We make science and construction kits on our own lines, with our own toolroom. We want a kit for children of eight and over: a toy car that drives straight ahead and leaves a row of standing dominoes, ready to be toppled. The child builds the car at home from prepared groups with one cross-head screwdriver and closes the electric circuit by hand, without solder or glue. Schools have asked for it because children see the works as they build it.

It runs indoors on smooth tables and floors. Children will hold the wheels, jam the dominoes, join bare wires wrongly and lean on whatever sticks out. The dominoes must match the sets that we already sell. Tooling has to pay back within three years.

| Need | Target or limit |
|---|---|
| Volume | 60,000 kits a year, each with 28 dominoes |
| Domino, outside | 35 high, 16.4 wide, 7.2 mm thick |
| Car, without dominoes | 180 x 90 x 60 mm at most |
| Mass, with cells, without dominoes | 160 g at most |
| One filling | at least 18 dominoes |
| Spacing in the row | 20 to 28 mm, front to front |
| Rate | at least 30 dominoes a minute |
| Force available to set a domino out | 1 N |
| Sideways drift over one row | 25 mm at most |
| Supply | household cells, 3 V; 0.5 W in normal running |
| Running time on one set of cells | at least 4 h |
| Domino or wheels blocked for 10 s | no damage |
| Hand push on any overhang | 50 N, nothing breaks |
| Short circuit within the child's reach | cells stay safe |
| Standards | EN 71-1, EN 62115, ASTM F963; cells behind a tool-opened cover whose screw stays on it |
| Cost ex works, without cells | 5 euros |

# The design

**What the row asks for**

A domino weighs about 2.6 g. Twenty-one of them dragged over a table at a friction of 0.3 resist with 21 x 0.0026 x 9.81 x 0.3 = 0.16 N. The normal loads are therefore tiny, and the hard cases are a jam, a held wheel and a child's hand.

**Where the dominoes stand**

1. *They stand in a row on the table, in a channel without a floor.* Eighteen dominoes stacked flat would be 130 mm high, against a limit of 60. Standing, they need no lowering; the car only drags them along. From its front wall to the rear stop the channel is 155.2 mm long, which takes 21.

2. *The channel runs down the right side.* In the middle, the axles would have to cross it at 13.5 mm height, through the dominoes. Motor, cells and gears fill the other side.

3. *The channel guides without wedging.* It narrows to 17.8 mm under the two hoods. A domino measures 17.7 across its rounded corners, so it can't jam askew as long as both moulds keep that 0.1 mm. A 0.25 mm bead along each wall's foot touches the dominoes low down, so that the walls don't drag their tops over.

**Setting out one at a time**

4. *A slider pushes the last domino out sideways.* A gate at the rear would have to drop between two dominoes that touch. Here the stack closes against a fixed stop, and the slider, 6.7 mm deep, moves only the 7.2 mm domino in front of it. The exit is 8.8 mm wide, too narrow for two. The stop ends 1.1 mm short of the domino that has been set out, so the car drives on past it.

5. *One motor drives both wheels and slider.* With two motors the spacing would follow their speeds. This size of motor drops from 4,450 rpm free to 3,115 at rated load, which could stretch 24.6 mm to 35. A second motor also costs money. Through gears, and as long as nothing slips, one cam turn is 80 motor turns and one wheel turn 275.6, so the spacing is π x 27 x 80 / 275.6 = 24.6 mm.

6. *The slider's window has one upright side and one ramp at 65°.* The stack needs 7.0 mm of travel to close up while the pusher is out of the way. Two upright sides with the same stroke would give 6.3 mm; the ramp gives 8.7. A 45° ramp would rest longer but needs 12 mN m at the cam for 1 N, against 8.5 / sin 65° = 9.4.

**Torque, and what happens in a jam**

7. *A single-start worm on a 130-size motor, then spur gears and a crown gear of module 0.5.* The worm gives 20:1 in one step and locks the car when it is off. At a friction of 0.2 its efficiency is about 0.313, so the stalled motor's 2 mN m become 2 x 20 x 0.313 = 12.5 mN m on the clutch shaft.

8. *Only the cam sits behind a slip clutch.* One newton at the slider takes an estimated 4.4 mN m there, and the clutch should slip near 6. Both figures rise and fall with friction, so they keep their order. At a friction of 0.28 the clutch slips near 9 and the stalled motor gives 9.8, which is a thin margin. Below 3 x 9 / 9.8 = 2.8 V it is gone, so a lighter clutch spring has to be worked out before release.

9. *The wheels have no clutch, so their gear is made wide.* A stall brings 12.5 x 4 x 31/9 = 172 mN m to the rear axle, or 22 N at the teeth. On a face of 3.7 mm that is 22 / (3.7 x 0.5 x 0.36) = 33 MPa; damp nylon yields near 45. With slippery gears, though, it reaches its yield point, so the wheels need a slip clutch too before release, which adds parts and cost.

10. *Both rear wheels are fixed to one axle.* The stack drags 40 mm to the right of the wheels' middle and turns the car with 0.16 x 40 = 6.4 N mm. Over the 102 mm wheelbase that is 0.06 N of side force at the front tyres. A differential would add gears and give up the axle's own resistance to turning.

**Shafts that a child can lay in**

11. *The gear shafts and the rear axle lie in slots open at the top, which ribs of the motor cover close.* Bored plates would have to be threaded over the shafts, and metal bushes cost money. A 2 mm shaft has 0.16 mm of play. The front axle snaps in from below, past two barbs on a springy bar.

12. *In the drive, acetal runs against nylon:* worm and worm wheel, each gear pair, both clutch faces, cam pin and slider.

**Cells and a circuit closed by hand**

13. *Two AAA cells lie under the motor.* AA cells would add about 23 g to an estimated 140 g and break the mass limit.

14. *Leads meet at two posts.* At each post a tapered cap wedges one supply lead and one motor lead in a brass eyelet. At 3° a side the taper locks itself. A child can bridge the posts, so a resettable fuse (0.5 A hold, 1 A trip) lies in the plus line, with the slide switch after it. Crossed leads make the motor run backwards; that the works bear this is to be tested. Red and black leads rise through a window in the switch deck. The 60 mm link to the switch allows soldering and testing with the deck laid beside its box.

**Making 60,000 a year**

- Body, motor cover, switch deck, battery cover, wheels and dominoes: injection-moulded ABS. The body and motor cover come from straight-pull moulds, so walls are drafted and thick pillars cored.
- Slider, worm, idler gear, clutch pinion, spring seat and collar: moulded acetal.
- Worm wheel, axle gear, clutch disc, crown gear and cam: moulded nylon.
- Terminal caps: moulded polypropylene. Tyres: moulded silicone.
- Shafts: nickel-plated steel wire with knurled seats, cold-headed where a flange or shoulder is needed. Turning would waste steel and time.
- Contacts: stamped brass, nickel-plated. Springs: coiled wire.
- Bought: motor with knurled shaft end and thermal cut-out, switch, fuse, eyelets, screws.

**Assembly and service**

At the factory:
1. Press wheels, gears and cam onto their shafts, and the worm onto the motor.
2. Stack the clutch.
3. Fit contacts, fuse, switch and leads; test; glue the deck on.
4. Set the eyelets in the motor cover, and drive the captive screw once through the battery cover.

By the child:
1. Stretch on the tyres. Snap in the front axle and lay in the rear one.
2. Lower cam and slider together, then idler, clutch and motor.
3. Push the slider out, so that its fin finds its slot, and fit the cover with four screws.
4. Pair the leads and press in the caps.
5. Fit cells and battery cover, then load through the opening between the hoods.

To open the gearbox again, pull the caps, free the leads and undo the same four screws.

**Check against the brief**

| Target | Verdict |
|---|---|
| Volume | not shown: 60,000 x 28 = 1.68 million dominoes a year; mould cavities and machine hours have to be worked out |
| Domino size | met: drawn 35 x 16.4 x 7.2 mm |
| Size | met: 161 x about 83 x about 51 mm, over the motor's lead at the side and with the caps seated on their wires |
| Mass | 140 g estimated; to be tested |
| Filling | met: 21, or 20 if the slider has stopped in its outer position |
| Spacing | met: 24.6 mm, 25.0 on stretched tyres |
| Rate | met at 3 V: 3,115 / 80 = 39 a minute even at rated load; on run-down cells to be tested |
| 1 N | to be tested; the motor briefly works above its rated torque |
| Drift | to be tested |
| 3 V, 0.5 W | 3 x 0.16 = 0.48 W at rated torque, from an estimated current; to be tested |
| 4 h | to be tested; about 0.1 A expected |
| Blocked domino | to be tested, for the thin margin in 8 |
| Blocked wheels | not met: with slippery gears the stall reaches about 17 mN m at the clutch shaft, and the axle gear its yield point; see 9 |
| 50 N | not met: a push at the rear stop's top bends the 1.5 mm floor that holds it with 50 x 17 / 18 = 47 MPa, even if its whole width shares the load, and ABS yields near 40. The floor has to be at least 2 mm thick there, which takes room from the slider or the ground clearance. A push at the stop's free end gives 50 x 13 / 21 = 31 MPa in the stop; the cover's rear bar still needs its sum |
| Short circuit | to be tested |
| Standards | to be tested; the battery cover has a captive screw |
| Cost | not costed, nor is the tooling's payback; one motor, moulded bearings, headed shafts and wheels without mould slides serve it |

The known weak spots are the thin floor at the rear stop, the unguarded wheel drive and a fuse that does not trip on a stalled motor, which draws about 0.42 A. A jammed domino could still stall it, at the thin margin in 8, and 3 x 0.42 = 1.3 W would go on heating the housing above the cells. A thermal cut-out therefore lies on the motor's can, in its red lead, and opens at 72 °C; ABS softens near 90. It adds a little cost. Whether it keeps the cells cool enough is to be tested with the motor held. The model still lacks the wheels' slip clutch. Its place on the crowded rear axle has to be worked out, and a slipping torque between what driving asks and the 45 x 3.7 x 0.5 x 0.36 x 7.75 = 232 mN m at which the axle gear yields. With 1.5 mm under the chassis, the car is for smooth surfaces only.

design.py (build123d, millimetres) builds the pieces and their assembly, and ends with product, the parts list, where each made piece names the folder of its shop programs. Its other words: bodies: what moves as one, the first standing still; joins: how the copies of a body hold; joints: a tree, each at 0 in the pose drawn; after: joints that move first; holds_by: the pair that keeps a setting, or hand, or load; lifts_off: kept on by its weight, or free to be pulled out; stops: copies that meet at the end of a range; couples: gears, screws, belts and cables; followers: pushed along until they touch; rolls: how it runs on the floor; springs: their two ends; cables: drawn only; order: each copy with the way it comes from, and how far; show: about six seconds of the product at work; set: formed after fitting; comes_out: pulls right out; along: threaded on before the wire is fixed; beside: lies by the product; pushed: stays until it is moved on; yearly: how many are made in a year; spec: the ratings, loads, sizes and flows of such a product; drives: what moves each axis. Part 1 of 3:

FILE: design.py
"""A toy car that drives straight ahead and leaves a row of standing dominoes.

x runs from the magazine to the left side, y from the blade to the tail; the car drives toward -y.
One motor turns the rear axle and, through a slip clutch, the cam that works the slider.
"""

from functools import cache
from math import acos, asin, cos, degrees, pi, radians, sin, tan

from build123d import *


# Mouldings
WALL = 1.5
DRAFT = 0.6
EDGE = 0.4  # radius of the edges that a hand meets
SHUT_OFF = 0.3  # lean of an edge at which the halves of a mould meet

# Chassis
WIDTH, LENGTH = 80, 160.2
UNDERSIDE, FLOOR, RIM = 1.5, 3, 5.5
FLANGE_Y = (46, 121.5)
TAIL_Y = 147.5
REAR_ARCH_X = 70.5
WHEEL_SLOT = (23.5, 32, 123, 145)

# Magazine
MAGAZINE_X = (0.5, 21.3)
MAGAZINE_Y = (0.5, 148.4)
MAGAZINE_MID = sum(MAGAZINE_X) / 2
CHANNEL_WALL, CHANNEL_DRAFT = 1.2, 0.5  # 17.8 wide under the hoods: a domino, 17.7 across its corners, can't wedge there
FOOT_BEAD, FOOT_BEAD_TOP = 0.25, 7  # the walls touch a domino at its foot, and don't drag its top over
SKIRT = 0.5
SKIRT_LOW, SKIRT_HIGH = 5.5, 15.5
SIDE_TOP, HOOD_KNEE, HOOD_TOP = 17, 30, 37.2
SLOPE = HOOD_KNEE - SIDE_TOP
HOOD_LENGTH = 24.5
HOOD_Y = (21.5, MAGAZINE_Y[1] - HOOD_LENGTH)
HOOD_PIPE_D, HOOD_PIPE_TOP, HOOD_DRUM_D, HOOD_DRUM_LENGTH = 6, 40.4, 10.4, 7.4
HOOD_BEAD_D, HOOD_BEAD_OFFSET = 1.6, 7.8

# Rear stop: the last domino stands against it, beside the exit
STOP_Y, STOP_TOP = 157.2, 19
STOP_THICK, STOP_BEVEL = 2.9, 1  # it bears 50 N on its tip
STOP_X = (7.5, 45.5, 59)

# Blade
FRONT_MID = 51.9
BLADE_Y = 17.8
BLADE_FACE = [(0, UNDERSIDE), (0, 2.2), (5.8, 8.4), (7.3, 8.5), (14.6, 13.7), (BLADE_Y, 13.6)]
BLADE_RIB_OFFSET, BLADE_RIB_PROUD = 23.6, 0.9
DRUM_OFFSET, DRUM_D, DRUM_Z = 14.5, 11, 13.5
NOSE_Y = 24
GRILLE_TOP = 15
GRILLE_FACE = [BLADE_FACE[3], (14, GRILLE_TOP), (NOSE_Y, GRILLE_TOP)]
LIP_PANEL, LIP_PANEL_WIDTH = [(0.9, 2.75), (4.9, 7.05), (4.6, 8), (0.6, 4)], 40
GRILLE_SLOTS_Y, GRILLE_STEPS_Y, GRILLE_SLOT = (16, 19, 22), (8.6, 10.4, 12.2), (16.5, 1)

# Wheels and axles
TYRE_D, TYRE_WIDTH, TYRE_STRETCH = 27, 2.8, 0.5  # drawn as moulded: on its wheel a tyre is 0.4 larger
BARREL_D, FLANGE_D, WHEEL_WIDTH = 22.8, 25.2, 5.6
DISH_D, DISH_Z, WEB_Z = 18.6, 0.5, -0.9
FLANGE_SPAN = 86
HUB_D, HUB_LENGTH = 5.6, 7.3
BOLTS, BOLT_RADIUS, BOLT_AF, BOLT_HEIGHT = 8, 6.9, 2.2, 1.1
HUB_CAP_D, HUB_NUT_AF = 9, 5
TRACK, REAR_MID = 47, 51.4
FRONT_Y, REAR_Y, AXLE_Z = 32, 134, TYRE_D / 2
AXLE_D, AXLE_LENGTH = 2, 46
SPINDLE_D, MOTOR_SHAFT_D = 1.5, 2
PRESS, SPINDLE_PRESS = 0.03, 0.02  # on the thick and the thin shafts: a hub is stretched by 1.3 to 1.7%
PLAY, JOURNAL_PLAY, PINION_PLAY = 0.2, 0.16, 0.1
POINT, BORE_LEAD = 0.2, 0.15  # lead-ins of shafts and bores
CHEEK_OFFSET, CHEEK = 15, 1.9
CHEEK_FACE = [(NOSE_Y - 1, 14.5), (25.5, 15.8), (30.5, 19.6), (39, 19.6)]
CROSS_BAR_GAP, CROSS_BAR_TOP = 1.6, 13  # a bar stands on each side of the front axle, this far from its axis
BARB, BARB_OFFSET, BARB_FOOT = 0.6, 3, 7  # the front bar is a spring, held only at its ends; its two barbs reach this far under the axle

# Switch box and deck
BOX_X, BOX_NARROW_X, BOX_Y, BOX_TOP = (28.8, 74.6), (31.8, 71.8), (38.5, 46.2, 57.7), 20
BOX_R, BOX_SHOULDER_R = 2, 0.7
DECK, DECK_RIM = 1.2, 0.5
SWITCH_X, SWITCH_Y, SWITCH_PITCH, SWITCH_TRAVEL = 52, 44.6, 19, 5
SWITCH_CASE = (15, 7.4, 6.5)
SWITCH_PLATE, SWITCH_PINS, SWITCH_HOLE = 0.5, 4.7, 2.2
STUDS = [(SWITCH_X + s * SWITCH_PITCH / 2, SWITCH_Y) for s in (-1, 1)]
STUD_D, STUD_HEAD, PEG = 2.1, (3.4, 0.6), (2.5, 1.8)
KNOB, KNOB_RIDGES = (5.2, 4, 3.8), 5
WINDOW, LEAD_WINDOW_Y = (11, 4.6), 51.7

# Battery bay, for two AAA cells (IEC R03), and the motor housing on it
BAY_X, BAY_Y, BAY_TOP = (50.5, 77), (51, 106.5), 15.4
BAY_MID = sum(BAY_X) / 2
BAY_INSIDE = (BAY_X[0] + 1.6, BAY_X[1] - 1.6, BAY_Y[0] + 1.6, BAY_Y[1] - 1.6)
BAY_CEILING = BAY_TOP - WALL
CELL_D, CELL_LENGTH, CELL_OFFSET, CELL_Z = 10.3, 44.3, 5.85, 8.3
CELLS_X = (BAY_MID - CELL_OFFSET, BAY_MID + CELL_OFFSET)
LID_X, LID_Y, LID_TOP = (50.7, 78.1), (49.7, 107.3), 2.9
LID_MID = sum(LID_Y) / 2
LID_SCREW_X, LID_EAR_D, LID_CUP_D, LID_CUP_TOP, LID_BOSS_D, LID_BOSS_TOP = 41.3, 12.6, 7.4, 4.8, 5.7, 16
TAB_OFFSET, TAB_WIDTH, TAB_TOP, HOOK_GAP = 12.9, 4.2, 4.3, 0.2
HOUSING_Y, HOUSING_TOP = 70.5, 32.5
NOTCH_Y, NOTCH_Z = (79.5, 85.5), 27
PIPE_D = 4

# 130 can motor and its seat
CAN_D, CAN_FLAT, CAN_LENGTH = 20.1, 15.1, 25
NOSE_BOSS, TAIL_BOSS = (6.15, 1.7), (10, 2.3)  # diameter, length
SHAFT_END, TAG_OFFSET, TAG_BACK, TAG = 9.4, 4, 22.5, (1.5, 1.2, 0.4)
MOTOR_KNURL = (2.1, 5)  # on the shaft's end, under the worm: least diameter over its crests, and length
CUTOUT, CUTOUT_LEG = (6, 3, 1.2), 0.6  # the thermal cut-out lies on the can, between the tags and a rib of the cover
SEAT_PLAY, SEAT_WALL = 0.2, 1.6

# Contacts
CONTACT, CONTACT_WIDTH, CONTACT_Z = 0.4, 10.4, (3.6, BAY_CEILING)
CONTACT_R, TAB_BEND, SOLDER_HOLE_D = 0.4, 0.4, 1.2
CONTACT_TAB, END_TAB, BRIDGE_TAB = 3.4, (3.4, BAY_TOP), (1.2, BAY_TOP - 0.4)  # width; length beyond the bend, and the level it is bent onto
BRIDGE_WIDTH, TAB_WINDOW, CLINCH_GAP = 22.8, 1, 4.4
CONTACT_GAP = 0.12
CONTACT_Y = (BAY_INSIDE[2] + CONTACT_GAP, BAY_INSIDE[3] - CONTACT_GAP)
CELL_SPRING = dict(wire=0.5, outer=6, active_coils=5, free_length=11, fitted_length=round(CONTACT_Y[1] - CONTACT_Y[0] - 2 * CONTACT - CELL_LENGTH, 2))

# Resettable fuse
FUSE_D, FUSE_THICK, FUSE_PITCH, FUSE_WIRE = 7.9, 3.1, 5.1, 0.5
FUSE_AT, FUSE_LEG, FUSE_RIB = (66, 44.4, BAY_TOP + CONTACT + FUSE_WIRE / 2), 7.9, 1.2

# Ribbed platform between magazine and bay
PLATFORM_Y, PLATFORM_TOP = (57.5, 110.5), 12.5
WELL_X, WELL_D = 37.6, 15.6
TREAD_X, TREAD_Y, TREAD_PITCH, TREADS = (24.5, 47.5), 64, 5, 9

# Screws and pillars: x, y, top
SCREW_D, SCREW_LENGTH, SCREW_HEAD = 2.2, 6.5, (4.2, 1.83)  # 2.2 x 6.5 tapping screws
PILOT_D, PILOT_DEPTH, CLEARANCE_D, SEAT = 1.75, 6.2, 2.4, 1.2
CAPTIVE_LENGTH, CAPTIVE_WAIST, CAPTIVE_HOLE_D, CAPTIVE_ROOM_D = 10, (1.5, 5.2), 1.9, 3  # the battery cover's screw; diameter and length of its waist
PILLAR_D, PILLAR_FOOT_D, EAR_D = 5, 8.4, 7.4
COVER_FOOT = 18.2
HOUSING_PILLAR = (45.7, 89.8, 30.3)
PLATFORM_PILLAR = (33.5, 106.3, 16.3)
SIDE_PILLAR = (73.6, 116, COVER_FOOT)  # these two stand 1 clear of the fitted tyre
TAIL_PILLAR = (73.8, 152.9, 27.8)
PILLARS = (HOUSING_PILLAR, PLATFORM_PILLAR, SIDE_PILLAR, TAIL_PILLAR)
SIDE_SHOULDER, TAIL_SHOULDER = 9.5, 22.5
HOUSING_PILLAR_STEPS = ((10.6, 19), (8.4, 24.5), (5.4, HOUSING_PILLAR[2]))  # diameter, top

# Gears of module 0.5, with their numbers of teeth
MODULE, PRESSURE, BACKLASH, ROOT_ROUND = 0.5, 20, 0.07, 0.16
SHIFT, TOPPING, SPREAD = 0.4, 0.15, 0.3  # in modules: only the pinions are shifted, and their centres are spread
WORM_WHEEL_TEETH, PINION_TEETH, IDLER_TEETH, IDLER_PINION_TEETH, AXLE_TEETH, CROWN_TEETH, SPARE_TEETH = 20, 8, 32, 9, 31, 32, 12
WORM_D, WORM_LEAD, WORM_Y = 5, pi * MODULE, (107.5, 115.5)
WORM_ROOM = 1.3  # behind the worm: its thrust takes up 0.8 of play in motor, cradle and cover
CENTRES = MODULE * ((PINION_TEETH + IDLER_TEETH) / 2 + SPREAD)
CLUTCH_Z = 15.8
TRAIN_SLOPE = asin((CLUTCH_Z - AXLE_Z) / (2 * CENTRES))
CLUTCH_Y = REAR_Y - 2 * CENTRES * cos(TRAIN_SLOPE)
IDLER_Y, IDLER_Z = (CLUTCH_Y + REAR_Y) / 2, (CLUTCH_Z + AXLE_Z) / 2
MOTOR_Y, MOTOR_Z = 104.7, CLUTCH_Z + (WORM_D + MODULE * WORM_WHEEL_TEETH) / 2
WORM_RATIO = WORM_WHEEL_TEETH
WHEEL_RATIO = WORM_RATIO * IDLER_TEETH / PINION_TEETH * AXLE_TEETH / IDLER_PINION_TEETH
CAM_RATIO = WORM_RATIO * CROWN_TEETH / PINION_TEETH
ROW_PITCH = pi * TYRE_D * CAM_RATIO / WHEEL_RATIO  # 24.6 from domino to domino

# Stations along x of each gear, from its right end to its left
WORM_WHEEL_X = (58.7, 62.7, 64.8, 65.9)  # its gated hub ends clear of the wall: the clutch disc takes the thrust
IDLER_X = (55.75, 60.5, 62.1)
AXLE_GEAR_X = (54.3, 56.1, 59.8)
AXLE_GEAR_RECESS = (12, 2)  # diameter, depth
CLUTCH_DISC_X = (54.4, 56.8)
CLUTCH_PINION_X = (49, 52.8)
COLLAR_D, COLLAR_LENGTH, COLLAR_X = 4.4, 2, 38.7
CLUTCH_D, CLUTCH_RING, CLUTCH_TEETH, CLUTCH_TOOTH = 8, (2.8, 5.6), 5, 0.45  # flat teeth on a small ring lift the pinion against the friction of its mesh
CLUTCH_SPRING = dict(wire=0.35, outer=3.2, active_coils=10, free_length=11.2, fitted_length=round(CLUTCH_PINION_X[0] - COLLAR_X - 2 * COLLAR_LENGTH, 2))

# Shafts: the station where each starts, then the diameter and the end of each step. Gears are pressed home against shoulders
# The flanges of idler shaft and cam shaft also bear on the walls, and keep the gears' gates off them
GEAR_SEAT_D, AXLE_FLANGE_D, IDLER_FLANGE_D, CAM_FLANGE_D, SHAFT_FLANGE = 2.3, 3.4, 2.6, 3, 0.6
CLUTCH_SHOULDER_D, CLUTCH_TAIL_D = 2.1, 1.2
FRONT_AXLE = (FRONT_MID - AXLE_LENGTH / 2, [(AXLE_D, FRONT_MID + AXLE_LENGTH / 2)])
REAR_AXLE = (REAR_MID - AXLE_LENGTH / 2, [(AXLE_D, AXLE_GEAR_X[0] - SHAFT_FLANGE), (AXLE_FLANGE_D, AXLE_GEAR_X[0]), (GEAR_SEAT_D, AXLE_GEAR_X[-1]), (AXLE_D, REAR_MID + AXLE_LENGTH / 2)])
IDLER_SHAFT = (53.6, [(SPINDLE_D, IDLER_X[-1]), (IDLER_FLANGE_D, IDLER_X[-1] + SHAFT_FLANGE), (SPINDLE_D, 64.9)])
CLUTCH_SHAFT = (30.8, [(CLUTCH_TAIL_D, COLLAR_X + COLLAR_LENGTH), (SPINDLE_D, CLUTCH_DISC_X[1]), (CLUTCH_SHOULDER_D, WORM_WHEEL_X[0]), (SPINDLE_D, 69)])

# Gearbox walls, by their middles, partly
GEARBOX_TOP, GEARBOX_WALL = 18.1, 1.6
CLUTCH_WALLS_X, IDLER_WALLS_X, AXLE_WALLS_X = (57.75, 67.4), (54.95, 63.5), (36.25, 63.5)
CAM_WALLS_Y = (125.85, 140.2)
STEADY_X = 31.9  # a third bearing, so that the clutch pinion runs between two
JOG_Y = (119.1, 121.3)
GUARD_GAP, GUARD_WALL = 0.7, 1.2  # round the axle gear, where it passes the rear wall
GUARD_X, GUARD_Y = (AXLE_GEAR_X[1] - GUARD_GAP, AXLE_GEAR_X[2] + GUARD_GAP), REAR_Y + MODULE * (AXLE_TEETH / 2 + 1) + GUARD_GAP
KEEPER = (4.6, 1.3)  # ribs of the cover with the upper halves of the bearings

# Crown gear and cam: stations along y
CAM_X = 42.5
CROWN_R = (7.7, 9.1)
CROWN_TIP, CROWN_ROOT = 1.68, 2.8  # from the pinion's axis
CROWN_Y = (118.3, 119.5, 121, 124.5)
CAM_Y = (141.05, 143.6, 147, 149.8, 155)
CAM_D, THROW, PIN_D = 22, 8.5, 4.5
CAM_SHAFT_END = 147.6
CAM_SHAFT = (CROWN_Y[0], [(AXLE_D, CROWN_Y[-1]), (CAM_FLANGE_D, CROWN_Y[-1] + SHAFT_FLANGE), (AXLE_D, CAM_SHAFT_END)])

# Slider, at the outer end of its stroke
STROKE = 15.3  # at home the pusher stands 1.8 behind the channel's wall, so that no domino hooks on it
RAMP = 65  # steep, to push easily; the pusher still leaves the channel free for 8.7 of the car's travel
SLIDER_Y, SLIDER_PLATE, SLIDER_FLANGE = (150.2, 156.9), 2.8, 1.4
SLIDER_Z, PUSHER_TOP = (FLOOR + 0.05, 29.5), 15
PUSHER_X, FRAME_X, SHELF_X = 6.4, (15, 43.4), 53
NECK_X, FIN_X, FIN_Z = (33, 47.7), (27.7, 34.8, 38.5, 54), (34.2, 36.1, 39.7, 45.2)
LEAD_IN = (1.2, 0.6)
CAM_ANGLE = 270 - RAMP

# Motor cover
ENGINE_Y, ENGINE_TOP, PANEL_TOP = (70.4, 108.3, 119), 36.3, 35.5
PANEL_WIDTH, ENGINE_CHAMFER = 16.2, 1.8
TANK_D, TANK_Y, TANK_GROOVES_Y = 10.6, (89, 101.6), (92.2, 95.6, 99)
POST_OFFSET, POST_Y, POST_D, POST_TOP = 8, 78.5, 7.4, 41.8
POSTS = [(BAY_MID + s * POST_OFFSET, POST_Y) for s in (-1, 1)]
APRON_X, APRON_TOP = (31.1, 69), 19.5
TUNNEL_X, TUNNEL_TOP, TUNNEL_PIPE_X = (54.3, 67.6), 26.5, 61.7
CROWN_HUMP, CLUTCH_HUMP, CAM_HUMP = (113.6, 126.5, 27, 22.2), (110.6, 114.1, 21.6, 18), (132.5, 140, 22.3, 22)  # from, to, top, diameter
BULKHEAD_X, BULKHEAD_Y = (APRON_X[0], 70.3), (139.4, 140.9)
BAR_X, BAR_Y, BAR_Z, RAIL_TOP = (23.3, 78.2), (147, 157.2), (29.9, 32.7), 35
GUIDE_X, GUIDE_Y = (32.6, 64.5), (148.9, 154.3)
SLOT_PLAY = 0.25  # on each side of the slider's fin, at the top of the drafted slot
SLOT_Y = (SLIDER_Y[0] - SLOT_PLAY, SLIDER_Y[0] + SLIDER_PLATE + SLOT_PLAY)
NUB_X, NUB_PITCH, NUBS, NUB_D, NUB_FOOT = 38.5, 6.9, 4, 2.6, 1.2

# Terminals
EYELET = (4.6, 4, 3, 6, 0.3)  # outside, bore, grip, flange, wall
EYELET_ROLL_D, POST_CORE_D = 5.4, 5.6
CAP_D, CAP_Z, CAP_SIDE, CAP_DOME, CAP_STEM = 8.2, 43.2, 3.8, 3, 6.5
CAP_PRESS, CAP_TAPER, CAP_RELIEF = 0.05, 3, (6, 2)  # at the eyelet's mouth; degrees a side; a groove of this diameter and depth cores the head
LEAD_D = 1

# Dominoes, without their printed stickers; the kit has 28, and the magazine takes 21
DOMINO = (16.4, 7.2, 35)
DOMINO_R, DOMINO_EDGE, DOMINO_RIM, DOMINO_RECESS = 2, 0.4, 1.1, 3.8
DOMINO_RIB, DOMINO_RIB_OFFSET, DOMINO_RIB_SUNK = 1.3, 12.3, 0.5
STACKED, STACK_PITCH, LAID, FIRST_LAID_Y = 16, 7.3, 5, 164.6


# Sketches

def polygon_on(plane, points, r=0):
    with BuildSketch(plane) as sketch:
        Polygon(*points, align=None)
        if r:
            fillet(sketch.vertices(), r)
    return sketch.sketch


def outline(points, z, r=0):
    """A level polygon."""
    return polygon_on(Plane.XY.offset(z), points, r)


def plan(x0, x1, y0, y1, z, r=0):
    """A level rectangle."""
    return outline([(x0, y0), (x1, y0), (x1, y1), (x0, y1)], z, r)


def pad(x, y, z, width, length, r=0):
    """A level rectangle about its middle."""
    return plan(x - width / 2, x + width / 2, y - length / 2, y + length / 2, z, r)


def disc(x, y, z, d):
    with BuildSketch(Plane.XY.offset(z)) as sketch, Locations((x, y)):
        Circle(d / 2)
    return sketch.sketch


def tongue(x, y, z, d, to_x):
    """A level strip with a round end about x, y."""
    with BuildSketch(Plane.XY.offset(z)) as sketch:
        with BuildLine():
            ThreePointArc((x, y + d / 2), (x - d / 2, y), (x, y - d / 2))
            Polyline((x, y - d / 2), (to_x, y - d / 2), (to_x, y + d / 2), (x, y + d / 2))
        make_face()
    return sketch.sketch


def side(points, x):
    """A polygon of (y, z) that faces +x."""
    return polygon_on(Plane.YZ.offset(x), points)


def across(points, y, r=0):
    """A polygon of (x, z) that faces -y."""
    return polygon_on(Plane.XZ.offset(-y), points, r)


def arch(x, y, z, d, foot):
    """A half circle about x, z that faces -y; its legs spread toward foot, above or below it."""
    way, lean = (1 if foot < z else -1), radians(1)
    spread = d / 2 / cos(lean) + abs(foot - z) * tan(lean)
    ends = [(x + s * d / 2 * cos(lean), z + way * d / 2 * sin(lean)) for s in (-1, 1)]
    with BuildSketch(Plane.XZ.offset(-y)) as sketch:
        with BuildLine():
            ThreePointArc(ends[0], (x, z + way * d / 2), ends[1])
            Polyline(ends[1], (x + spread, foot), (x - spread, foot), ends[0])
        make_face()
    return sketch.sketch


def segment(x, y, z, chord, top):
    """A flat arc on its chord, facing -y."""
    with BuildSketch(Plane.XZ.offset(-y)) as sketch:
        with BuildLine():
            ThreePointArc((x - chord / 2, z), (x, top), (x + chord / 2, z))
            Line((x + chord / 2, z), (x - chord / 2, z))
        make_face()
    return sketch.sketch


def polar(r, angle):
    return r * cos(angle), r * sin(angle)


def sector(r0, r1, middle, span, z):
    """A level part of a ring."""
    a0, a1, a2 = (radians(middle + k * span / 2) for k in (-1, 0, 1))
    with BuildSketch(Plane.XY.offset(z)) as sketch:
        with BuildLine():
            ThreePointArc(polar(r1, a0), polar(r1, a1), polar(r1, a2))
            Line(polar(r1, a2), polar(r0, a2))
            ThreePointArc(polar(r0, a2), polar(r0, a1), polar(r0, a0))
            Line(polar(r0, a0), polar(r1, a0))
        make_face()
    return sketch.sketch


def involute(angle):
    return tan(angle) - angle


def gear(teeth, z, shift=0.0, turned=0.0, backlash=BACKLASH):
    """An involute gear with round roots and a tooth at the angle turned. Shifted pinions are topped, to keep a land."""
    pitch = MODULE * teeth / 2
    base, root = pitch * cos(radians(PRESSURE)), pitch + MODULE * (shift - 1.25)
    tip = pitch + MODULE * (1 + shift - (TOPPING if shift else 0))
    thick = MODULE * (pi / 2 + 2 * shift * tan(radians(PRESSURE))) - backlash
    toe = root + ROOT_ROUND
    start = max(base, toe)
    radii = [start + (tip - start) * k for k in (0, 0.12, 0.35, 0.65, 1)]
    flank = [(r, thick / (2 * pitch) + involute(radians(PRESSURE)) - involute(acos(base / r))) for r in radii]
    foot, land = flank[0][1], flank[-1][1]
    edges = []
    for k in range(teeth):
        a, step = radians(turned) + 2 * pi * k / teeth, 2 * pi / teeth
        edges.append(Edge.make_three_point_arc(polar(tip, a - land), polar(tip, a), polar(tip, a + land)))
        edges.append(Edge.make_three_point_arc(polar(toe, a + foot), polar(root, a + step / 2), polar(toe, a + step - foot)))
        for s in (-1, 1):
            edges.append(Edge.make_spline([Vector(polar(r, a + s * half)) for r, half in flank]))
            if start > toe:
                edges.append(Edge.make_line(polar(toe, a + s * foot), polar(start, a + s * foot)))
    with BuildSketch(Plane.XY.offset(z)) as sketch:
        add(Face(Wire(edges)))
    return sketch.sketch


def barrel(x, y0, y1, foot, top, d, edge=0.0):
    """A round-topped hump along y, with drafted ends."""
    with BuildPart() as part:
        extrude(arch(x, y1 + 1, top - d / 2, d, min(foot, top - d / 2) - 1), y1 - y0 + 2)
        extrude(plan(x - d, x + d, y0, y1, foot), d, taper=1, mode=Mode.INTERSECT)
        if edge:
            chamfer([e for e in part.edges() if e.geom_type != GeomType.LINE], edge)
    return part.part


# Body

def magazine_top(hood):
    """The upper edge of the magazine's walls, from nose to tail, with the hoods at that height."""
    a, b, c = HOOD_Y[0], HOOD_Y[0] + HOOD_LENGTH, HOOD_Y[1]
    return [(-1, SIDE_TOP), (a - SLOPE, SIDE_TOP), (a, HOOD_KNEE), (a + SHUT_OFF, hood), (b - SHUT_OFF, hood), (b, HOOD_KNEE), (b + SLOPE, SIDE_TOP),
            (c - SLOPE, SIDE_TOP), (c, HOOD_KNEE), (c + SHUT_OFF, hood), (TAIL_Y + 2, hood)]


def under(edge, z=0):
    """The area below an edge."""
    return [(edge[0][0], z), *edge, (edge[-1][0], z)]


def hood_rooms():
    """The hollows under the pipe and drum of each hood."""
    with BuildPart() as rooms:
        for y in HOOD_Y:
            drum = y + (HOOD_LENGTH - HOOD_DRUM_LENGTH) / 2
            add(barrel(MAGAZINE_MID, drum + WALL, drum + HOOD_DRUM_LENGTH - WALL, HOOD_TOP - 2, HOOD_TOP + HOOD_DRUM_D / 2 - WALL, HOOD_DRUM_D - 2 * WALL))
            add(barrel(MAGAZINE_MID, y + 3.3, y + HOOD_LENGTH - 2.1, HOOD_TOP - 2, HOOD_PIPE_TOP - WALL, HOOD_PIPE_D - 2 * WALL))
    return rooms.part


def channel():
    """The dominoes' room. The two beads strip off the core, as the outer wall springs."""
    x0, x1, y0, y1 = MAGAZINE_X[0] + CHANNEL_WALL, MAGAZINE_X[1] - CHANNEL_WALL, MAGAZINE_Y[0] + WALL, MAGAZINE_Y[1] + 3
    crest = FOOT_BEAD + (FOOT_BEAD_TOP - UNDERSIDE) * tan(radians(CHANNEL_DRAFT))
    bead = [(-FOOT_BEAD, UNDERSIDE), (FOOT_BEAD, UNDERSIDE), (crest, FOOT_BEAD_TOP), (-FOOT_BEAD, FOOT_BEAD_TOP + 3)]
    with BuildPart() as room:
        extrude(plan(x0, x1, y0, y1, UNDERSIDE), HOOD_TOP - WALL - UNDERSIDE, taper=CHANNEL_DRAFT)
        extrude([across([(x + s * proud, z) for proud, z in bead], y1).face() for x, s in ((x0, 1), (x1, -1))], y1, dir=(0, -1, 0), mode=Mode.SUBTRACT)
    return room.part


def magazine():
    x0, x1 = MAGAZINE_X
    y0, y1 = MAGAZINE_Y
    a, b, c = HOOD_Y[0], HOOD_Y[0] + HOOD_LENGTH, HOOD_Y[1]
    rise = SKIRT_HIGH - SKIRT_LOW
    skirt_edge = [(-1, SKIRT_LOW), (a - rise, SKIRT_LOW), (a, SKIRT_HIGH), (b, SKIRT_HIGH), (b + rise, SKIRT_LOW), (c - rise, SKIRT_LOW), (c, SKIRT_HIGH), (y1 + 1, SKIRT_HIGH)]
    with BuildPart() as skirt:
        extrude(plan(x0 - SKIRT, x1 + SKIRT, y0 - SKIRT, y1, UNDERSIDE, 0.4), SKIRT_HIGH, taper=DRAFT)
        extrude(side(under(skirt_edge), -1), x1 + 2, mode=Mode.INTERSECT)
    with BuildPart() as part:
        extrude(plan(x0, x1, y0, y1, UNDERSIDE), HOOD_TOP, taper=DRAFT)
        extrude(side(under(magazine_top(HOOD_TOP)), -1), x1 + 2, mode=Mode.INTERSECT)
        fillet([e for e in part.edges() if abs(e.center().X - MAGAZINE_MID) > 5 and e.center().Z > FLOOR and e.center().Y < y1 - 1], EDGE)
        add(skirt.part)
        for y in HOOD_Y:
            drum, end = y + (HOOD_LENGTH - HOOD_DRUM_LENGTH) / 2, y + HOOD_LENGTH - 0.6
            add(barrel(MAGAZINE_MID, y + 1.8, end, HOOD_TOP - 0.5, HOOD_PIPE_TOP, HOOD_PIPE_D, EDGE))
            add(barrel(MAGAZINE_MID, drum, drum + HOOD_DRUM_LENGTH, HOOD_TOP - 0.5, HOOD_TOP + HOOD_DRUM_D / 2, HOOD_DRUM_D, 1.2))
            extrude([arch(MAGAZINE_MID + s * HOOD_BEAD_OFFSET, end, HOOD_TOP, HOOD_BEAD_D, HOOD_TOP - 0.5).face() for s in (-1, 1)], HOOD_LENGTH - 2.2)
        # The channel has no floor and is open at the tail: the dominoes stand on the table
        add([channel(), hood_rooms()], mode=Mode.SUBTRACT)
    return part.part


def drums(d, back, slope_y):
    """The two lamp drums behind the blade, with sloping fronts."""
    with BuildPart() as part:
        extrude([arch(FRONT_MID + s * DRUM_OFFSET, back, DRUM_Z, d, UNDERSIDE).face() for s in (-1, 1)], back)
        extrude(side([(slope_y, UNDERSIDE), (slope_y + 0.3, 7), (slope_y + 4.7, 20), (back - SHUT_OFF, 20), (back, UNDERSIDE)], 0), WIDTH, mode=Mode.INTERSECT)
    return part.part


def blade_rooms():
    """The hollows of blade, grille and drums, on both sides of the blade's back wall."""
    inner = [(2, UNDERSIDE), (2.05, 2.2), (6.5, 6.9), (7.8, 7), (15.1, 12.2), (BLADE_Y, 12.2)]
    grille = [(8, 7), (14.6, 13.4), (NOSE_Y - WALL - 0.2, 13.4), (NOSE_Y - WALL, UNDERSIDE), (7.9, UNDERSIDE)]
    with BuildPart() as middle:
        extrude(side(grille, FRONT_MID - DRUM_OFFSET), 2 * DRUM_OFFSET)
        add(drums(DRUM_D - 2 * WALL, NOSE_Y - WALL, GRILLE_FACE[0][0] + WALL))
    with BuildPart() as rooms:
        extrude(plan(MAGAZINE_X[1] + 0.2, WIDTH - WALL, 0, BLADE_Y - 1, UNDERSIDE), 12, taper=DRAFT)
        extrude(side([*inner, (BLADE_Y, UNDERSIDE)], 0), WIDTH, mode=Mode.INTERSECT)
        add(middle.part)
        extrude(side([(BLADE_Y - WALL, UNDERSIDE), (BLADE_Y - WALL - 0.2, 20), (BLADE_Y - 0.1, 20), (BLADE_Y - 0.3, UNDERSIDE)], 0), WIDTH, mode=Mode.SUBTRACT)
    return rooms.part


def blade():
    rib = [(y - BLADE_RIB_PROUD, z + (0.5 if z > UNDERSIDE else 0)) for y, z in BLADE_FACE[:-1]] + [(BLADE_Y - 0.4, 14.2), (BLADE_Y - 0.4, UNDERSIDE)]
    with BuildPart() as part:
        extrude(plan(MAGAZINE_X[1] - 0.5, WIDTH, -1, BLADE_Y, UNDERSIDE), 14, taper=DRAFT)
        extrude(side([*BLADE_FACE, (BLADE_Y, UNDERSIDE)], 0), WIDTH, mode=Mode.INTERSECT)
        fillet([e for e in part.edges() if e.center().X > WIDTH - 1 and e.center().Z > FLOOR], EDGE)
        with BuildPart() as ribs:
            extrude([side(rib, FRONT_MID + s * BLADE_RIB_OFFSET - WALL / 2).face() for s in (-1, 1)], WALL)
            chamfer([e for e in ribs.edges() if e.center().Z > UNDERSIDE + 0.1 and e.center().Y < BLADE_Y - 1 and abs(e.tangent_at().X) < 0.5], 0.3)
        extrude(side([(GRILLE_FACE[0][0], UNDERSIDE), *GRILLE_FACE[:-1], (NOSE_Y - 0.2, GRILLE_TOP), (NOSE_Y, UNDERSIDE)], FRONT_MID - DRUM_OFFSET), 2 * DRUM_OFFSET)
        add(drums(DRUM_D, NOSE_Y, GRILLE_FACE[0][0]))
        extrude([pad(FRONT_MID, y, GRILLE_TOP - 0.5, *GRILLE_SLOT, 0.45).face() for y in GRILLE_SLOTS_Y], 1, mode=Mode.SUBTRACT)
        extrude([pad(FRONT_MID, y, y + 0.85, *GRILLE_SLOT, 0.45).face() for y in GRILLE_STEPS_Y], 2, mode=Mode.SUBTRACT)
        # A shallow panel on the blade's lip
        extrude(side(LIP_PANEL, FRONT_MID - LIP_PANEL_WIDTH / 2), LIP_PANEL_WIDTH, mode=Mode.SUBTRACT)
        add(blade_rooms(), mode=Mode.SUBTRACT)
    return part.part


def cheek_blocks():
    with BuildPart() as part:
        extrude([plan(FRONT_MID + s * CHEEK_OFFSET - CHEEK / 2, FRONT_MID + s * CHEEK_OFFSET + CHEEK / 2, CHEEK_FACE[0][0], CHEEK_FACE[-1][0], UNDERSIDE).face() for s in (-1, 1)], BOX_TOP, taper=DRAFT)
    return part.part


def axle_gate():
    """The front axle's slot in the cheeks: it narrows from below to a round seat."""
    r, mouth, seat = (AXLE_D + PLAY) / 2, CROSS_BAR_GAP - 0.1, AXLE_Z - PLAY / 2 + 0.02
    with BuildSketch(Plane.YZ) as sketch:
        with BuildLine():
            ThreePointArc((FRONT_Y - r, seat), (FRONT_Y, seat + r), (FRONT_Y + r, seat))
            Polyline((FRONT_Y + r, seat), (FRONT_Y + mouth, UNDERSIDE), (FRONT_Y - mouth, UNDERSIDE), (FRONT_Y - r, seat))
        make_face()
    return sketch.sketch


def barbs(down_to=None):
    """Each has a lead-in below and a square catch above. With down_to: the barbs and all that lies under them."""
    back, tip, low = FRONT_Y - CROSS_BAR_GAP - WALL / 2, FRONT_Y - AXLE_D / 2 + BARB, AXLE_Z - AXLE_D / 2
    lead_in = [(back, down_to), (tip, down_to)] if down_to else [(back, BARB_FOOT)]
    barb = [*lead_in, (tip, low - 0.5), (tip, low - 0.1), (back, low - 0.1)]
    with BuildPart() as part:
        extrude([side(barb, FRONT_MID + s * BARB_OFFSET - WALL / 2).face() for s in (-1, 1)], WALL)
    return part.part


def axle_frame():
    x0, x1 = FRONT_MID - CHEEK_OFFSET, FRONT_MID + CHEEK_OFFSET
    bars = (FRONT_Y - CROSS_BAR_GAP - WALL, FRONT_Y + CROSS_BAR_GAP)
    with BuildPart() as part:
        add(cheek_blocks())
        extrude(side(under(CHEEK_FACE), 0), WIDTH, mode=Mode.INTERSECT)
        fillet([e for e in part.edges().filter_by(Axis.X).group_by(Axis.Z)[-1] if e.center().Y < FRONT_Y], 5)
        extrude(axle_gate(), WIDTH, mode=Mode.SUBTRACT)
        extrude([plan(x0, x1, y, y + WALL, UNDERSIDE).face() for y in bars], CROSS_BAR_TOP - UNDERSIDE, taper=DRAFT)
        extrude(plan(x0, x1, bars[1] + 0.5, BOX_Y[0] + 0.5, UNDERSIDE), WALL)
        # The front bar bows 0.5 as a push of 15 N takes the axle past its barbs
        add(barbs())
    return part.part


def box_outline(z, inset=0.0):
    """The switch box, with round-cornered notches for the front wheels."""
    (x0, x1), (n0, n1), (y0, y1, y2) = BOX_X, BOX_NARROW_X, BOX_Y
    with BuildSketch(Plane.XY.offset(z)) as sketch:
        Polygon((n0, y0), (n1, y0), (n1, y1), (x1, y1), (x1, y2), (x0, y2), (x0, y1), (n0, y1), align=None)
        fillet([v for v in sketch.vertices() if n0 - 1 < v.X < n1 + 1 or v.Y > y1 + 1], BOX_R)
        fillet([v for v in sketch.vertices() if abs(v.Y - y1) < 0.1 and not x0 + 0.1 < v.X < x1 - 0.1], BOX_SHOULDER_R)
        if inset:
            offset(amount=-inset)
    return sketch.sketch


def fuse_cradle():
    """Two crossed ribs bear the fuse; a rib of the deck shuts it in."""
    x, y, z = FUSE_AT
    floor, seat, reach = RIM - 1, z - FUSE_THICK / 2, FUSE_D / 2 + PLAY
    ribs = [plan(x - reach - FUSE_RIB, BOX_NARROW_X[1] - 1, y - FUSE_RIB / 2, y + FUSE_RIB / 2, floor), plan(x - FUSE_RIB / 2, x + FUSE_RIB / 2, BOX_Y[0] + 1, y + 3, floor)]
    with BuildPart() as part:
        extrude([rib.face() for rib in ribs], seat - floor, taper=DRAFT)
        extrude(pad(x - reach - FUSE_RIB / 2, y, floor, FUSE_RIB + 0.2, FUSE_RIB + 0.2), z + 1 - floor, taper=DRAFT)
    return part.part


def chassis():
    """The floor with its rim, the rear stop and the switch box."""
    right = MAGAZINE_X[1] - 0.8
    edge = [(right, FLANGE_Y[0]), (WIDTH, FLANGE_Y[0]), (WIDTH, FLANGE_Y[1]), (REAR_ARCH_X, FLANGE_Y[1]), (REAR_ARCH_X, TAIL_Y), (WIDTH, TAIL_Y), (WIDTH, LENGTH),
            (STOP_X[0], LENGTH), (STOP_X[0], STOP_Y), (right, STOP_Y)]
    tray = [(right - 1, PLATFORM_Y[1] - 1), (REAR_ARCH_X - WALL, PLATFORM_Y[1] - 1), (REAR_ARCH_X - WALL, STOP_Y), (right - 1, STOP_Y)]
    with BuildPart() as stop:
        extrude(plan(STOP_X[0], STOP_X[2] + 2, STOP_Y, STOP_Y + STOP_THICK, UNDERSIDE, 0.5), STOP_TOP, taper=DRAFT)
        extrude(across([(0, 0), (STOP_X[2] + 1, 0), (STOP_X[2] + 1, RIM - 0.3), (STOP_X[1], STOP_TOP), (STOP_X[0] + 1.5, STOP_TOP), (0, STOP_TOP - 8)], LENGTH), 5, mode=Mode.INTERSECT)
        chamfer([e for e in stop.edges() if e.center().Y > STOP_Y + STOP_THICK - 0.3 and e.center().Z > RIM + 1 and e.center().X > STOP_X[0] + 5], STOP_BEVEL)
    with BuildPart() as part:
        extrude(outline(edge, RIM, 0.8), UNDERSIDE - RIM, taper=-DRAFT)
        fillet([e for e in part.edges().group_by(Axis.Z)[-1]], EDGE)
        extrude(outline(tray, FLOOR), RIM, mode=Mode.SUBTRACT)
        extrude(plan(*WHEEL_SLOT, UNDERSIDE, 1), RIM, mode=Mode.SUBTRACT)
        add(stop.part)
        # A low rail guides the slider's foot
        extrude(plan(right + 1, REAR_ARCH_X - 1, SLIDER_Y[0] - 1.5, SLIDER_Y[0] - PLAY, FLOOR), 1.2)
        extrude(box_outline(BOX_TOP, 0.1), UNDERSIDE - BOX_TOP, taper=-DRAFT)
        extrude(box_outline(BOX_TOP, WALL), RIM - 1 - BOX_TOP, taper=DRAFT, mode=Mode.SUBTRACT)
        # Two ribs bear the finger's push on the switch
        ribs = [pad(SWITCH_X + s * (SWITCH_CASE[0] / 2 - 0.6), BOX_Y[0] + 4, BOX_TOP - SWITCH_CASE[2], 1, 7).face() for s in (-1, 1)]
        extrude(ribs, RIM - 1 - BOX_TOP + SWITCH_CASE[2], taper=-DRAFT)
        add(fuse_cradle())
    return part.part


def platform_room():
    """The hollow under the platform, round the well of the battery cover's ear."""
    with BuildPart() as room:
        extrude(plan(MAGAZINE_X[1] + 0.2, BAY_X[0] - WALL, PLATFORM_Y[0] + WALL, PLATFORM_Y[1] - WALL, UNDERSIDE), PLATFORM_TOP - WALL - UNDERSIDE, taper=DRAFT)
        extrude(tongue(WELL_X, LID_MID, PLATFORM_TOP, WELL_D + 2 * WALL, BAY_MID), -PLATFORM_TOP, taper=DRAFT, mode=Mode.SUBTRACT)
    return room.part


def platform():
    x, y, _ = HOUSING_PILLAR
    with BuildPart() as part:
        extrude(plan(MAGAZINE_X[1] - 0.8, BAY_X[0] + 1, *PLATFORM_Y, UNDERSIDE), PLATFORM_TOP - UNDERSIDE, taper=DRAFT)
        extrude([plan(*TREAD_X, TREAD_Y + k * TREAD_PITCH - 0.5, TREAD_Y + k * TREAD_PITCH + 0.5, PLATFORM_TOP - 0.3).face() for k in range(TREADS)], 1, mode=Mode.SUBTRACT)
        extrude(tongue(WELL_X, LID_MID, PLATFORM_TOP, WELL_D, BAY_MID), LID_TOP + WALL - PLATFORM_TOP, taper=DRAFT, mode=Mode.SUBTRACT)
        # Boss for the battery cover's screw
        extrude(disc(LID_SCREW_X, LID_MID, LID_TOP, LID_CUP_D + 3.2), LID_CUP_TOP + WALL - LID_TOP, taper=1)
        extrude(disc(LID_SCREW_X, LID_MID, LID_CUP_TOP, LID_BOSS_D), LID_BOSS_TOP - LID_CUP_TOP, taper=DRAFT)
        fillet(part.edges().sort_by(Axis.Z)[-1], 0.6)
        # Pillars for the motor cover
        for d, z in HOUSING_PILLAR_STEPS:
            extrude(disc(x, y, LID_TOP + 1, d), z - LID_TOP - 1, taper=DRAFT)
        extrude(disc(*PLATFORM_PILLAR[:2], PLATFORM_TOP - 1, PILLAR_D), PLATFORM_PILLAR[2] - PLATFORM_TOP + 1, taper=DRAFT)
    return part.part


def motor_housing():
    """The battery bay's block, with the motor's cradle on it."""
    x0, x1, y0, y1 = BAY_X[0] + WALL + 0.2, BAY_X[1] - WALL - 0.2, HOUSING_Y + WALL, BAY_Y[1] - WALL + 0.1
    height = HOUSING_TOP - BAY_TOP
    with BuildPart() as part:
        extrude(plan(*BAY_X, *BAY_Y, UNDERSIDE), HOUSING_TOP - UNDERSIDE, taper=DRAFT)
        extrude(side([(0, BAY_TOP), (HOUSING_Y - 0.1, BAY_TOP), (HOUSING_Y + 0.1, HOUSING_TOP), (0, HOUSING_TOP)], 0), WIDTH, mode=Mode.SUBTRACT)
        fillet([e for e in part.edges() if FLOOR < e.center().Z < HOUSING_TOP - 1 and (abs(e.center().X - BAY_MID) > 5 or e.center().Y < BAY_Y[0] + 1)], 0.7)
        extrude(disc(BAY_MID, HOUSING_Y, BAY_TOP, PIPE_D + 0.3), height, taper=DRAFT)
        extrude(plan(x0, x1, y0, y1, HOUSING_TOP, 0.5), -height, taper=DRAFT, mode=Mode.SUBTRACT)
        # Seats for a 130 motor: a wall for its rear boss, ribs beside the can, a slot for its front boss
        wall, ribs = MOTOR_Y - CAN_LENGTH - SEAT_PLAY, (NOTCH_Y[1] + 1, MOTOR_Y - 7)
        extrude(plan(x0 - 0.5, x1 + 0.5, wall - SEAT_WALL, wall, BAY_TOP), height, taper=DRAFT)
        extrude(arch(BAY_MID, wall + 1, MOTOR_Z, TAIL_BOSS[0] + SEAT_PLAY, HOUSING_TOP + 1), 4, mode=Mode.SUBTRACT)
        extrude([pad(BAY_MID + s * (CAN_D / 2 + SEAT_PLAY / 2 + 1), y, BAY_TOP, 2, WALL).face() for s in (-1, 1) for y in ribs], height, taper=DRAFT)
        extrude([pad(BAY_MID, y, BAY_TOP, CAN_D / 2, WALL).face() for y in ribs], MOTOR_Z - CAN_FLAT / 2 - BAY_TOP)
        extrude(arch(BAY_MID, BAY_Y[1] + 1, MOTOR_Z, NOSE_BOSS[0] + SEAT_PLAY, HOUSING_TOP + 1), 4, mode=Mode.SUBTRACT)
        # That slot runs on down, so that a punch can fold the bridge contact's tab back into it
        extrude(pad(BAY_MID, BAY_Y[1] - 1, BRIDGE_TAB[1], CLINCH_GAP, 4), MOTOR_Z - BRIDGE_TAB[1], taper=-DRAFT, mode=Mode.SUBTRACT)
        # Notches for the motor's leads
        notch = [(NOTCH_Y[0] + 0.1, NOTCH_Z), (NOTCH_Y[1] - 0.1, NOTCH_Z), (NOTCH_Y[1], HOUSING_TOP), (NOTCH_Y[0], HOUSING_TOP)]
        extrude([side(notch, x).face() for x in (x0 - 2, x1 - 0.5)], 2.5, mode=Mode.SUBTRACT)
    return part.part


def bay_room():
    """The battery bay and the rebate for its cover."""
    x0, x1, y0, y1 = BAY_INSIDE
    depth = BAY_CEILING - LID_TOP
    with BuildPart() as room:
        extrude(plan(x0, x1, y0, y1, LID_TOP), depth, taper=DRAFT)
        # Ribs part the cells, and lips keep the contacts upright
        extrude([plan(BAY_MID - 0.6, BAY_MID + 0.6, a, b, BAY_CEILING, 0.3).face() for a, b in ((y0 - 1, LID_MID - 3), (LID_MID + 3, y1 - 1.3))], 2.5 - depth, taper=DRAFT, mode=Mode.SUBTRACT)
        lips = [pad(x, y, BAY_CEILING, 2.8, 1.2, 0.3).face() for x in (x0, BAY_MID, x1) for y in (y0 + 1.75, y1 - 1.75)]
        extrude(lips, -2.4, mode=Mode.SUBTRACT)
        extrude(plan(LID_X[0] - PLAY, LID_X[1] + PLAY, LID_Y[0] - PLAY, LID_Y[1] + PLAY, UNDERSIDE, 2), LID_TOP - UNDERSIDE)
        extrude(tongue(LID_SCREW_X, LID_MID, UNDERSIDE, LID_EAR_D + 2 * PLAY, BAY_MID), LID_TOP - UNDERSIDE)
        extrude(disc(LID_SCREW_X, LID_MID, LID_TOP, LID_CUP_D + 2 * PLAY), LID_CUP_TOP - LID_TOP)
        # The captive screw's thread backs out of the pilot into a counterbore
        pilot = LID_CUP_TOP - SEAT + CAPTIVE_WAIST[1]
        extrude(disc(LID_SCREW_X, LID_MID, LID_CUP_TOP, CAPTIVE_ROOM_D), pilot - LID_CUP_TOP, taper=DRAFT)
        extrude(disc(LID_SCREW_X, LID_MID, pilot, PILOT_D), LID_BOSS_TOP - WALL - pilot, taper=DRAFT)
        extrude([plan(x1 - 0.5, BAY_X[1], LID_MID + s * TAB_OFFSET - TAB_WIDTH / 2 - PLAY, LID_MID + s * TAB_OFFSET + TAB_WIDTH / 2 + PLAY, LID_TOP).face() for s in (-1, 1)], TAB_TOP + 0.5 - LID_TOP)
    return room.part


def pillar_rooms():
    """The cores of the three thick pillars."""
    with BuildPart() as rooms:
        extrude(disc(*HOUSING_PILLAR[:2], UNDERSIDE, 6.4), 16, taper=DRAFT)
        extrude(disc(*HOUSING_PILLAR[:2], UNDERSIDE, 5), 21, taper=DRAFT)
        for (x, y, _), shoulder in ((SIDE_PILLAR, SIDE_SHOULDER), (TAIL_PILLAR, TAIL_SHOULDER)):
            extrude(disc(x, y, UNDERSIDE, PILLAR_FOOT_D - 2 * WALL), shoulder - WALL - UNDERSIDE, taper=DRAFT)
    return rooms.part


def flange_rooms():
    """The hollows under the flange."""
    left = WIDTH - WALL
    spans = [(MAGAZINE_X[1] + 0.2, BOX_X[0] - 0.2, FLANGE_Y[0] + WALL, PLATFORM_Y[0]), (REAR_ARCH_X + 0.1, left, LID_Y[1] + WALL, FLANGE_Y[1] - WALL), (REAR_ARCH_X + WALL, left, TAIL_Y + WALL, LENGTH - WALL)]
    with BuildPart() as rooms:
        extrude([plan(*span, UNDERSIDE, 0.5).face() for span in spans], RIM - WALL - UNDERSIDE, taper=DRAFT)
        extrude(plan(BOX_NARROW_X[0] + WALL, BOX_NARROW_X[1] - WALL, BOX_Y[0] + WALL, LID_Y[0] - WALL, UNDERSIDE, 0.5), WALL, taper=DRAFT)
    return rooms.part


def bearings():
    """Each slot of the gearbox: x, y and z of the shaft in it, its diameter, and the axis that it lies along."""
    clutch = zip((STEADY_X, *CLUTCH_WALLS_X), (CLUTCH_TAIL_D, CLUTCH_SHOULDER_D, SPINDLE_D))
    return [*((x, CLUTCH_Y, CLUTCH_Z, d, "x") for x, d in clutch), *((x, IDLER_Y, IDLER_Z, SPINDLE_D, "x") for x in IDLER_WALLS_X),
            *((x, REAR_Y, AXLE_Z, AXLE_D, "x") for x in AXLE_WALLS_X), *((CAM_X, y, CLUTCH_Z, AXLE_D, "y") for y in CAM_WALLS_Y)]


def journals(wider=0.0):
    """The room of the shafts in their bearings."""
    with BuildPart() as part:
        for x, y, z, d, axis in bearings():
            with BuildSketch(Plane(origin=(x, y, z), x_dir=(0, 1, 0) if axis == "x" else (1, 0, 0), z_dir=(1, 0, 0) if axis == "x" else (0, 1, 0))):
                if wider:
                    SlotCenterToCenter(wider, d + JOURNAL_PLAY)
                else:
                    Circle((d + JOURNAL_PLAY) / 2)
            extrude(amount=1, both=True)
    return part.part

def gearbox():
    half = GEARBOX_WALL / 2
    lengthwise = [(CLUTCH_WALLS_X[0], BAY_Y[1] - 1, JOG_Y[0]), (CLUTCH_WALLS_X[1], BAY_Y[1] - 1, JOG_Y[1]), (IDLER_WALLS_X[0], JOG_Y[0], IDLER_Y + 4.5),
                  (AXLE_WALLS_X[0], CAM_WALLS_Y[0], CAM_WALLS_Y[1]), (AXLE_WALLS_X[1], JOG_Y[1], CAM_WALLS_Y[1])]
    crosswise = [(JOG_Y[0], IDLER_WALLS_X[0], CLUTCH_WALLS_X[0]), (JOG_Y[1], AXLE_WALLS_X[1], CLUTCH_WALLS_X[1]), (CAM_WALLS_Y[0], AXLE_WALLS_X[0], IDLER_WALLS_X[0]), (CAM_WALLS_Y[1], *AXLE_WALLS_X)]
    with BuildPart() as part:
        walls = [plan(x - half, x + half, max(y0 - half, BAY_Y[1] - 1), y1 + half, FLOOR) for x, y0, y1 in lengthwise] + [plan(x0 - half, x1 + half, y - half, y + half, FLOOR) for y, x0, x1 in crosswise]
        extrude([wall.face() for wall in walls], GEARBOX_TOP - FLOOR, taper=DRAFT)
        # The rear wall steps back round the axle gear
        extrude(plan(GUARD_X[0] - GUARD_WALL, GUARD_X[1] + GUARD_WALL, CAM_WALLS_Y[1], GUARD_Y + GUARD_WALL, FLOOR, 0.8), GEARBOX_TOP - FLOOR, taper=DRAFT)
        extrude(plan(*GUARD_X, CAM_WALLS_Y[1] - 2, GUARD_Y, GEARBOX_TOP, 0.3), FLOOR - GEARBOX_TOP, taper=DRAFT, mode=Mode.SUBTRACT)
        # The third bearing of the clutch shaft stands against the platform
        with BuildPart():
            extrude(plan(STEADY_X - half, STEADY_X + half, PLATFORM_Y[1] - 1, CLUTCH_Y + KEEPER[0] / 2, FLOOR), CLUTCH_Z - FLOOR, taper=DRAFT)
            extrude(side(under([(PLATFORM_Y[1] - 1, PLATFORM_TOP - 1), (CLUTCH_Y - KEEPER[0] / 2, CLUTCH_Z), (CLUTCH_Y + KEEPER[0], CLUTCH_Z)]), 0), WIDTH, mode=Mode.INTERSECT)
        # A rib under the axle takes the thrust of the left wheel's hub, and keeps the gear's teeth off the walls
        hub = REAR_MID + TRACK / 2 - HUB_LENGTH
        extrude(plan(AXLE_WALLS_X[1], hub - PLAY, REAR_Y - half, REAR_Y + half, FLOOR), AXLE_Z - AXLE_D / 2 - 2 * PLAY - FLOOR, taper=DRAFT)
        # The lower half of each bearing lies in a notch, which a rib of the cover fills
        for x, y, z, _, axis in bearings():
            size = (2, KEEPER[0] + 0.6) if axis == "x" else (KEEPER[0] + 0.6, 2)
            extrude(pad(x, y, GEARBOX_TOP, *size, 0.1), z - GEARBOX_TOP, taper=1, mode=Mode.SUBTRACT)
        add(journals(), mode=Mode.SUBTRACT)
    return part.part


def tab_windows():
    """Windows in the flange for the battery cover's two tabs."""
    with BuildPart() as part:
        extrude([plan(BAY_X[1], WIDTH + 1, LID_MID + s * TAB_OFFSET - TAB_WIDTH / 2 - PLAY, LID_MID + s * TAB_OFFSET + TAB_WIDTH / 2 + PLAY, LID_TOP).face() for s in (-1, 1)], RIM)
    return part.part


@cache
def make_body():
    with BuildPart() as part:
        add([chassis(), magazine(), blade(), axle_frame(), platform(), motor_housing(), gearbox()])
        for (x, y, top), shoulder in ((SIDE_PILLAR, SIDE_SHOULDER), (TAIL_PILLAR, TAIL_SHOULDER)):
            with BuildPart() as foot:
                extrude(disc(x, y, FLOOR, PILLAR_FOOT_D), shoulder - FLOOR, taper=DRAFT)
                fillet(foot.edges().sort_by(Axis.Z)[-1], 1.2)
            extrude(disc(x, y, shoulder, PILLAR_D + 0.15), top - shoulder, taper=DRAFT)
        extrude([disc(*pillar, PILOT_D).face() for pillar in PILLARS], -PILOT_DEPTH, mode=Mode.SUBTRACT)
        for room in (platform_room(), bay_room(), pillar_rooms(), flange_rooms(), tab_windows()):
            add(room, mode=Mode.SUBTRACT)
        # The contacts' tabs come up through the bay's roof
        windows = [*((x, CONTACT_Y[0] + 0.1) for x in CELLS_X), (BAY_MID, CONTACT_Y[1] - 0.1)]
        extrude([pad(*window, BAY_CEILING, CONTACT_TAB + PLAY, TAB_WINDOW).face() for window in windows], BAY_TOP - BAY_CEILING, mode=Mode.SUBTRACT)
    return part.part


# Covers

def cover_underside():
    """The three levels of the motor cover's rim: on the housing, on the gearbox, and over the slider."""
    return [(ENGINE_Y[0] - 10, HOUSING_TOP), (BAY_Y[1], HOUSING_TOP), (BAY_Y[1] + SHUT_OFF, COVER_FOOT), (BULKHEAD_Y[1], COVER_FOOT), (BULKHEAD_Y[1] + SHUT_OFF, BAR_Z[0]), (BAR_Y[1] + 10, BAR_Z[0])]


def cover_rooms():
    """The hollows of the motor cover."""
    x0, x1 = BAY_X[0] + WALL, BAY_X[1] - WALL
    ceiling, back = PANEL_TOP - 1.4, ENGINE_Y[2] - WALL
    with BuildPart() as rooms:
        extrude(plan(x0, x1, ENGINE_Y[0] + WALL, back, COVER_FOOT), ceiling - COVER_FOOT, taper=DRAFT)
        extrude(side([(ENGINE_Y[1] - 0.4, ceiling), (back + 1, ceiling - (back + 1.4 - ENGINE_Y[1])), (back + 1, ceiling)], 0), WIDTH, mode=Mode.SUBTRACT)
        # The front wall of the left skirt, and the boss of its screw
        extrude(plan(APRON_X[1], WIDTH, BAY_Y[1] - 1, BAY_Y[1] + 1.8, ceiling, 0.4), COVER_FOOT - ceiling, taper=DRAFT, mode=Mode.SUBTRACT)
        extrude(disc(*SIDE_PILLAR[:2], ceiling, 7.2), COVER_FOOT - ceiling, taper=DRAFT, mode=Mode.SUBTRACT)
        extrude(plan(TUNNEL_X[0] + 1.3, TUNNEL_X[1] - 1.3, back - 3, BULKHEAD_Y[0], COVER_FOOT), TUNNEL_TOP - 1.4 - COVER_FOOT, taper=DRAFT)
        # The bulkhead shuts the tunnel, and is only notched for the axle gear's teeth
        notch = [(BULKHEAD_Y[0] - 1, COVER_FOOT + 3.3), (BULKHEAD_Y[1] + SHUT_OFF, COVER_FOOT + 0.8)]
        extrude(side(under(notch, COVER_FOOT), GUARD_X[0] + 0.3), GUARD_X[1] - GUARD_X[0] - 0.3, dir=(1, 0, 0))
        extrude(arch(BAY_MID, WORM_Y[1] + WORM_ROOM, MOTOR_Z, WORM_D + 1.6, COVER_FOOT), 8)
        add(barrel(BAY_MID, TANK_Y[0] + WALL, TANK_Y[1] - WALL, ceiling - 1, PANEL_TOP + TANK_D / 2 - 1.9, TANK_D - 3.6))
        add(barrel(CAM_X, CROWN_HUMP[0] + 1.3, CROWN_HUMP[1] - 1.3, COVER_FOOT, CROWN_HUMP[2] - 1.4, 19.6))
        extrude(plan(COLLAR_X - 0.6, x0 + 1, CLUTCH_Y - 2, CLUTCH_Y + 2, COVER_FOOT), 0.4)
        extrude(plan(x0 - 3, x0 + 1, CROWN_HUMP[0] + 1.3, back, COVER_FOOT), 2.8, taper=1)
        extrude(segment(CAM_X, CAM_HUMP[1] - 1.5, COVER_FOOT, 12, CAM_HUMP[2] - 1.4), CAM_HUMP[1] - CAM_HUMP[0] - 2.8)
        extrude(plan(BULKHEAD_X[0] + 2, BULKHEAD_X[1] - 2, BULKHEAD_Y[1] + 2, BAR_Y[0] - 0.5, BAR_Z[0]), 2.4, taper=10)
    return rooms.part


def post_rooms():
    """The terminal posts are cored from below, where their eyelets are rolled over."""
    with BuildPart() as rooms:
        extrude([disc(*post, POST_TOP - EYELET[2], POST_CORE_D).face() for post in POSTS], HOUSING_TOP + EYELET[2] - POST_TOP, taper=-1)
    return rooms.part


def keepers():
    """Ribs that hang from the cover and close the gearbox's slots."""
    with BuildPart() as part:
        for x, y, z, _, axis in bearings():
            root = APRON_TOP - 0.5 if x < TUNNEL_X[0] else PANEL_TOP - 3 if y == CLUTCH_Y else TUNNEL_TOP - 1
            size = KEEPER[::-1] if axis == "x" else KEEPER
            extrude(pad(x + 0.2 * (x == CLUTCH_WALLS_X[1]), y, root, *size, 0.2), z - root, taper=DRAFT)
        # Their halves are the wider ones, so that a cover that sits off centre pinches no shaft
        add(journals(2 * PLAY), mode=Mode.SUBTRACT)
        # Those of the clutch end in the sloping roof
        extrude(side([(ENGINE_Y[1], PANEL_TOP - 1), (ENGINE_Y[2] - 2, PANEL_TOP + 1 - ENGINE_Y[2] + ENGINE_Y[1]), (ENGINE_Y[2] - 2, PANEL_TOP)], 0), WIDTH, mode=Mode.SUBTRACT)
    return part.part
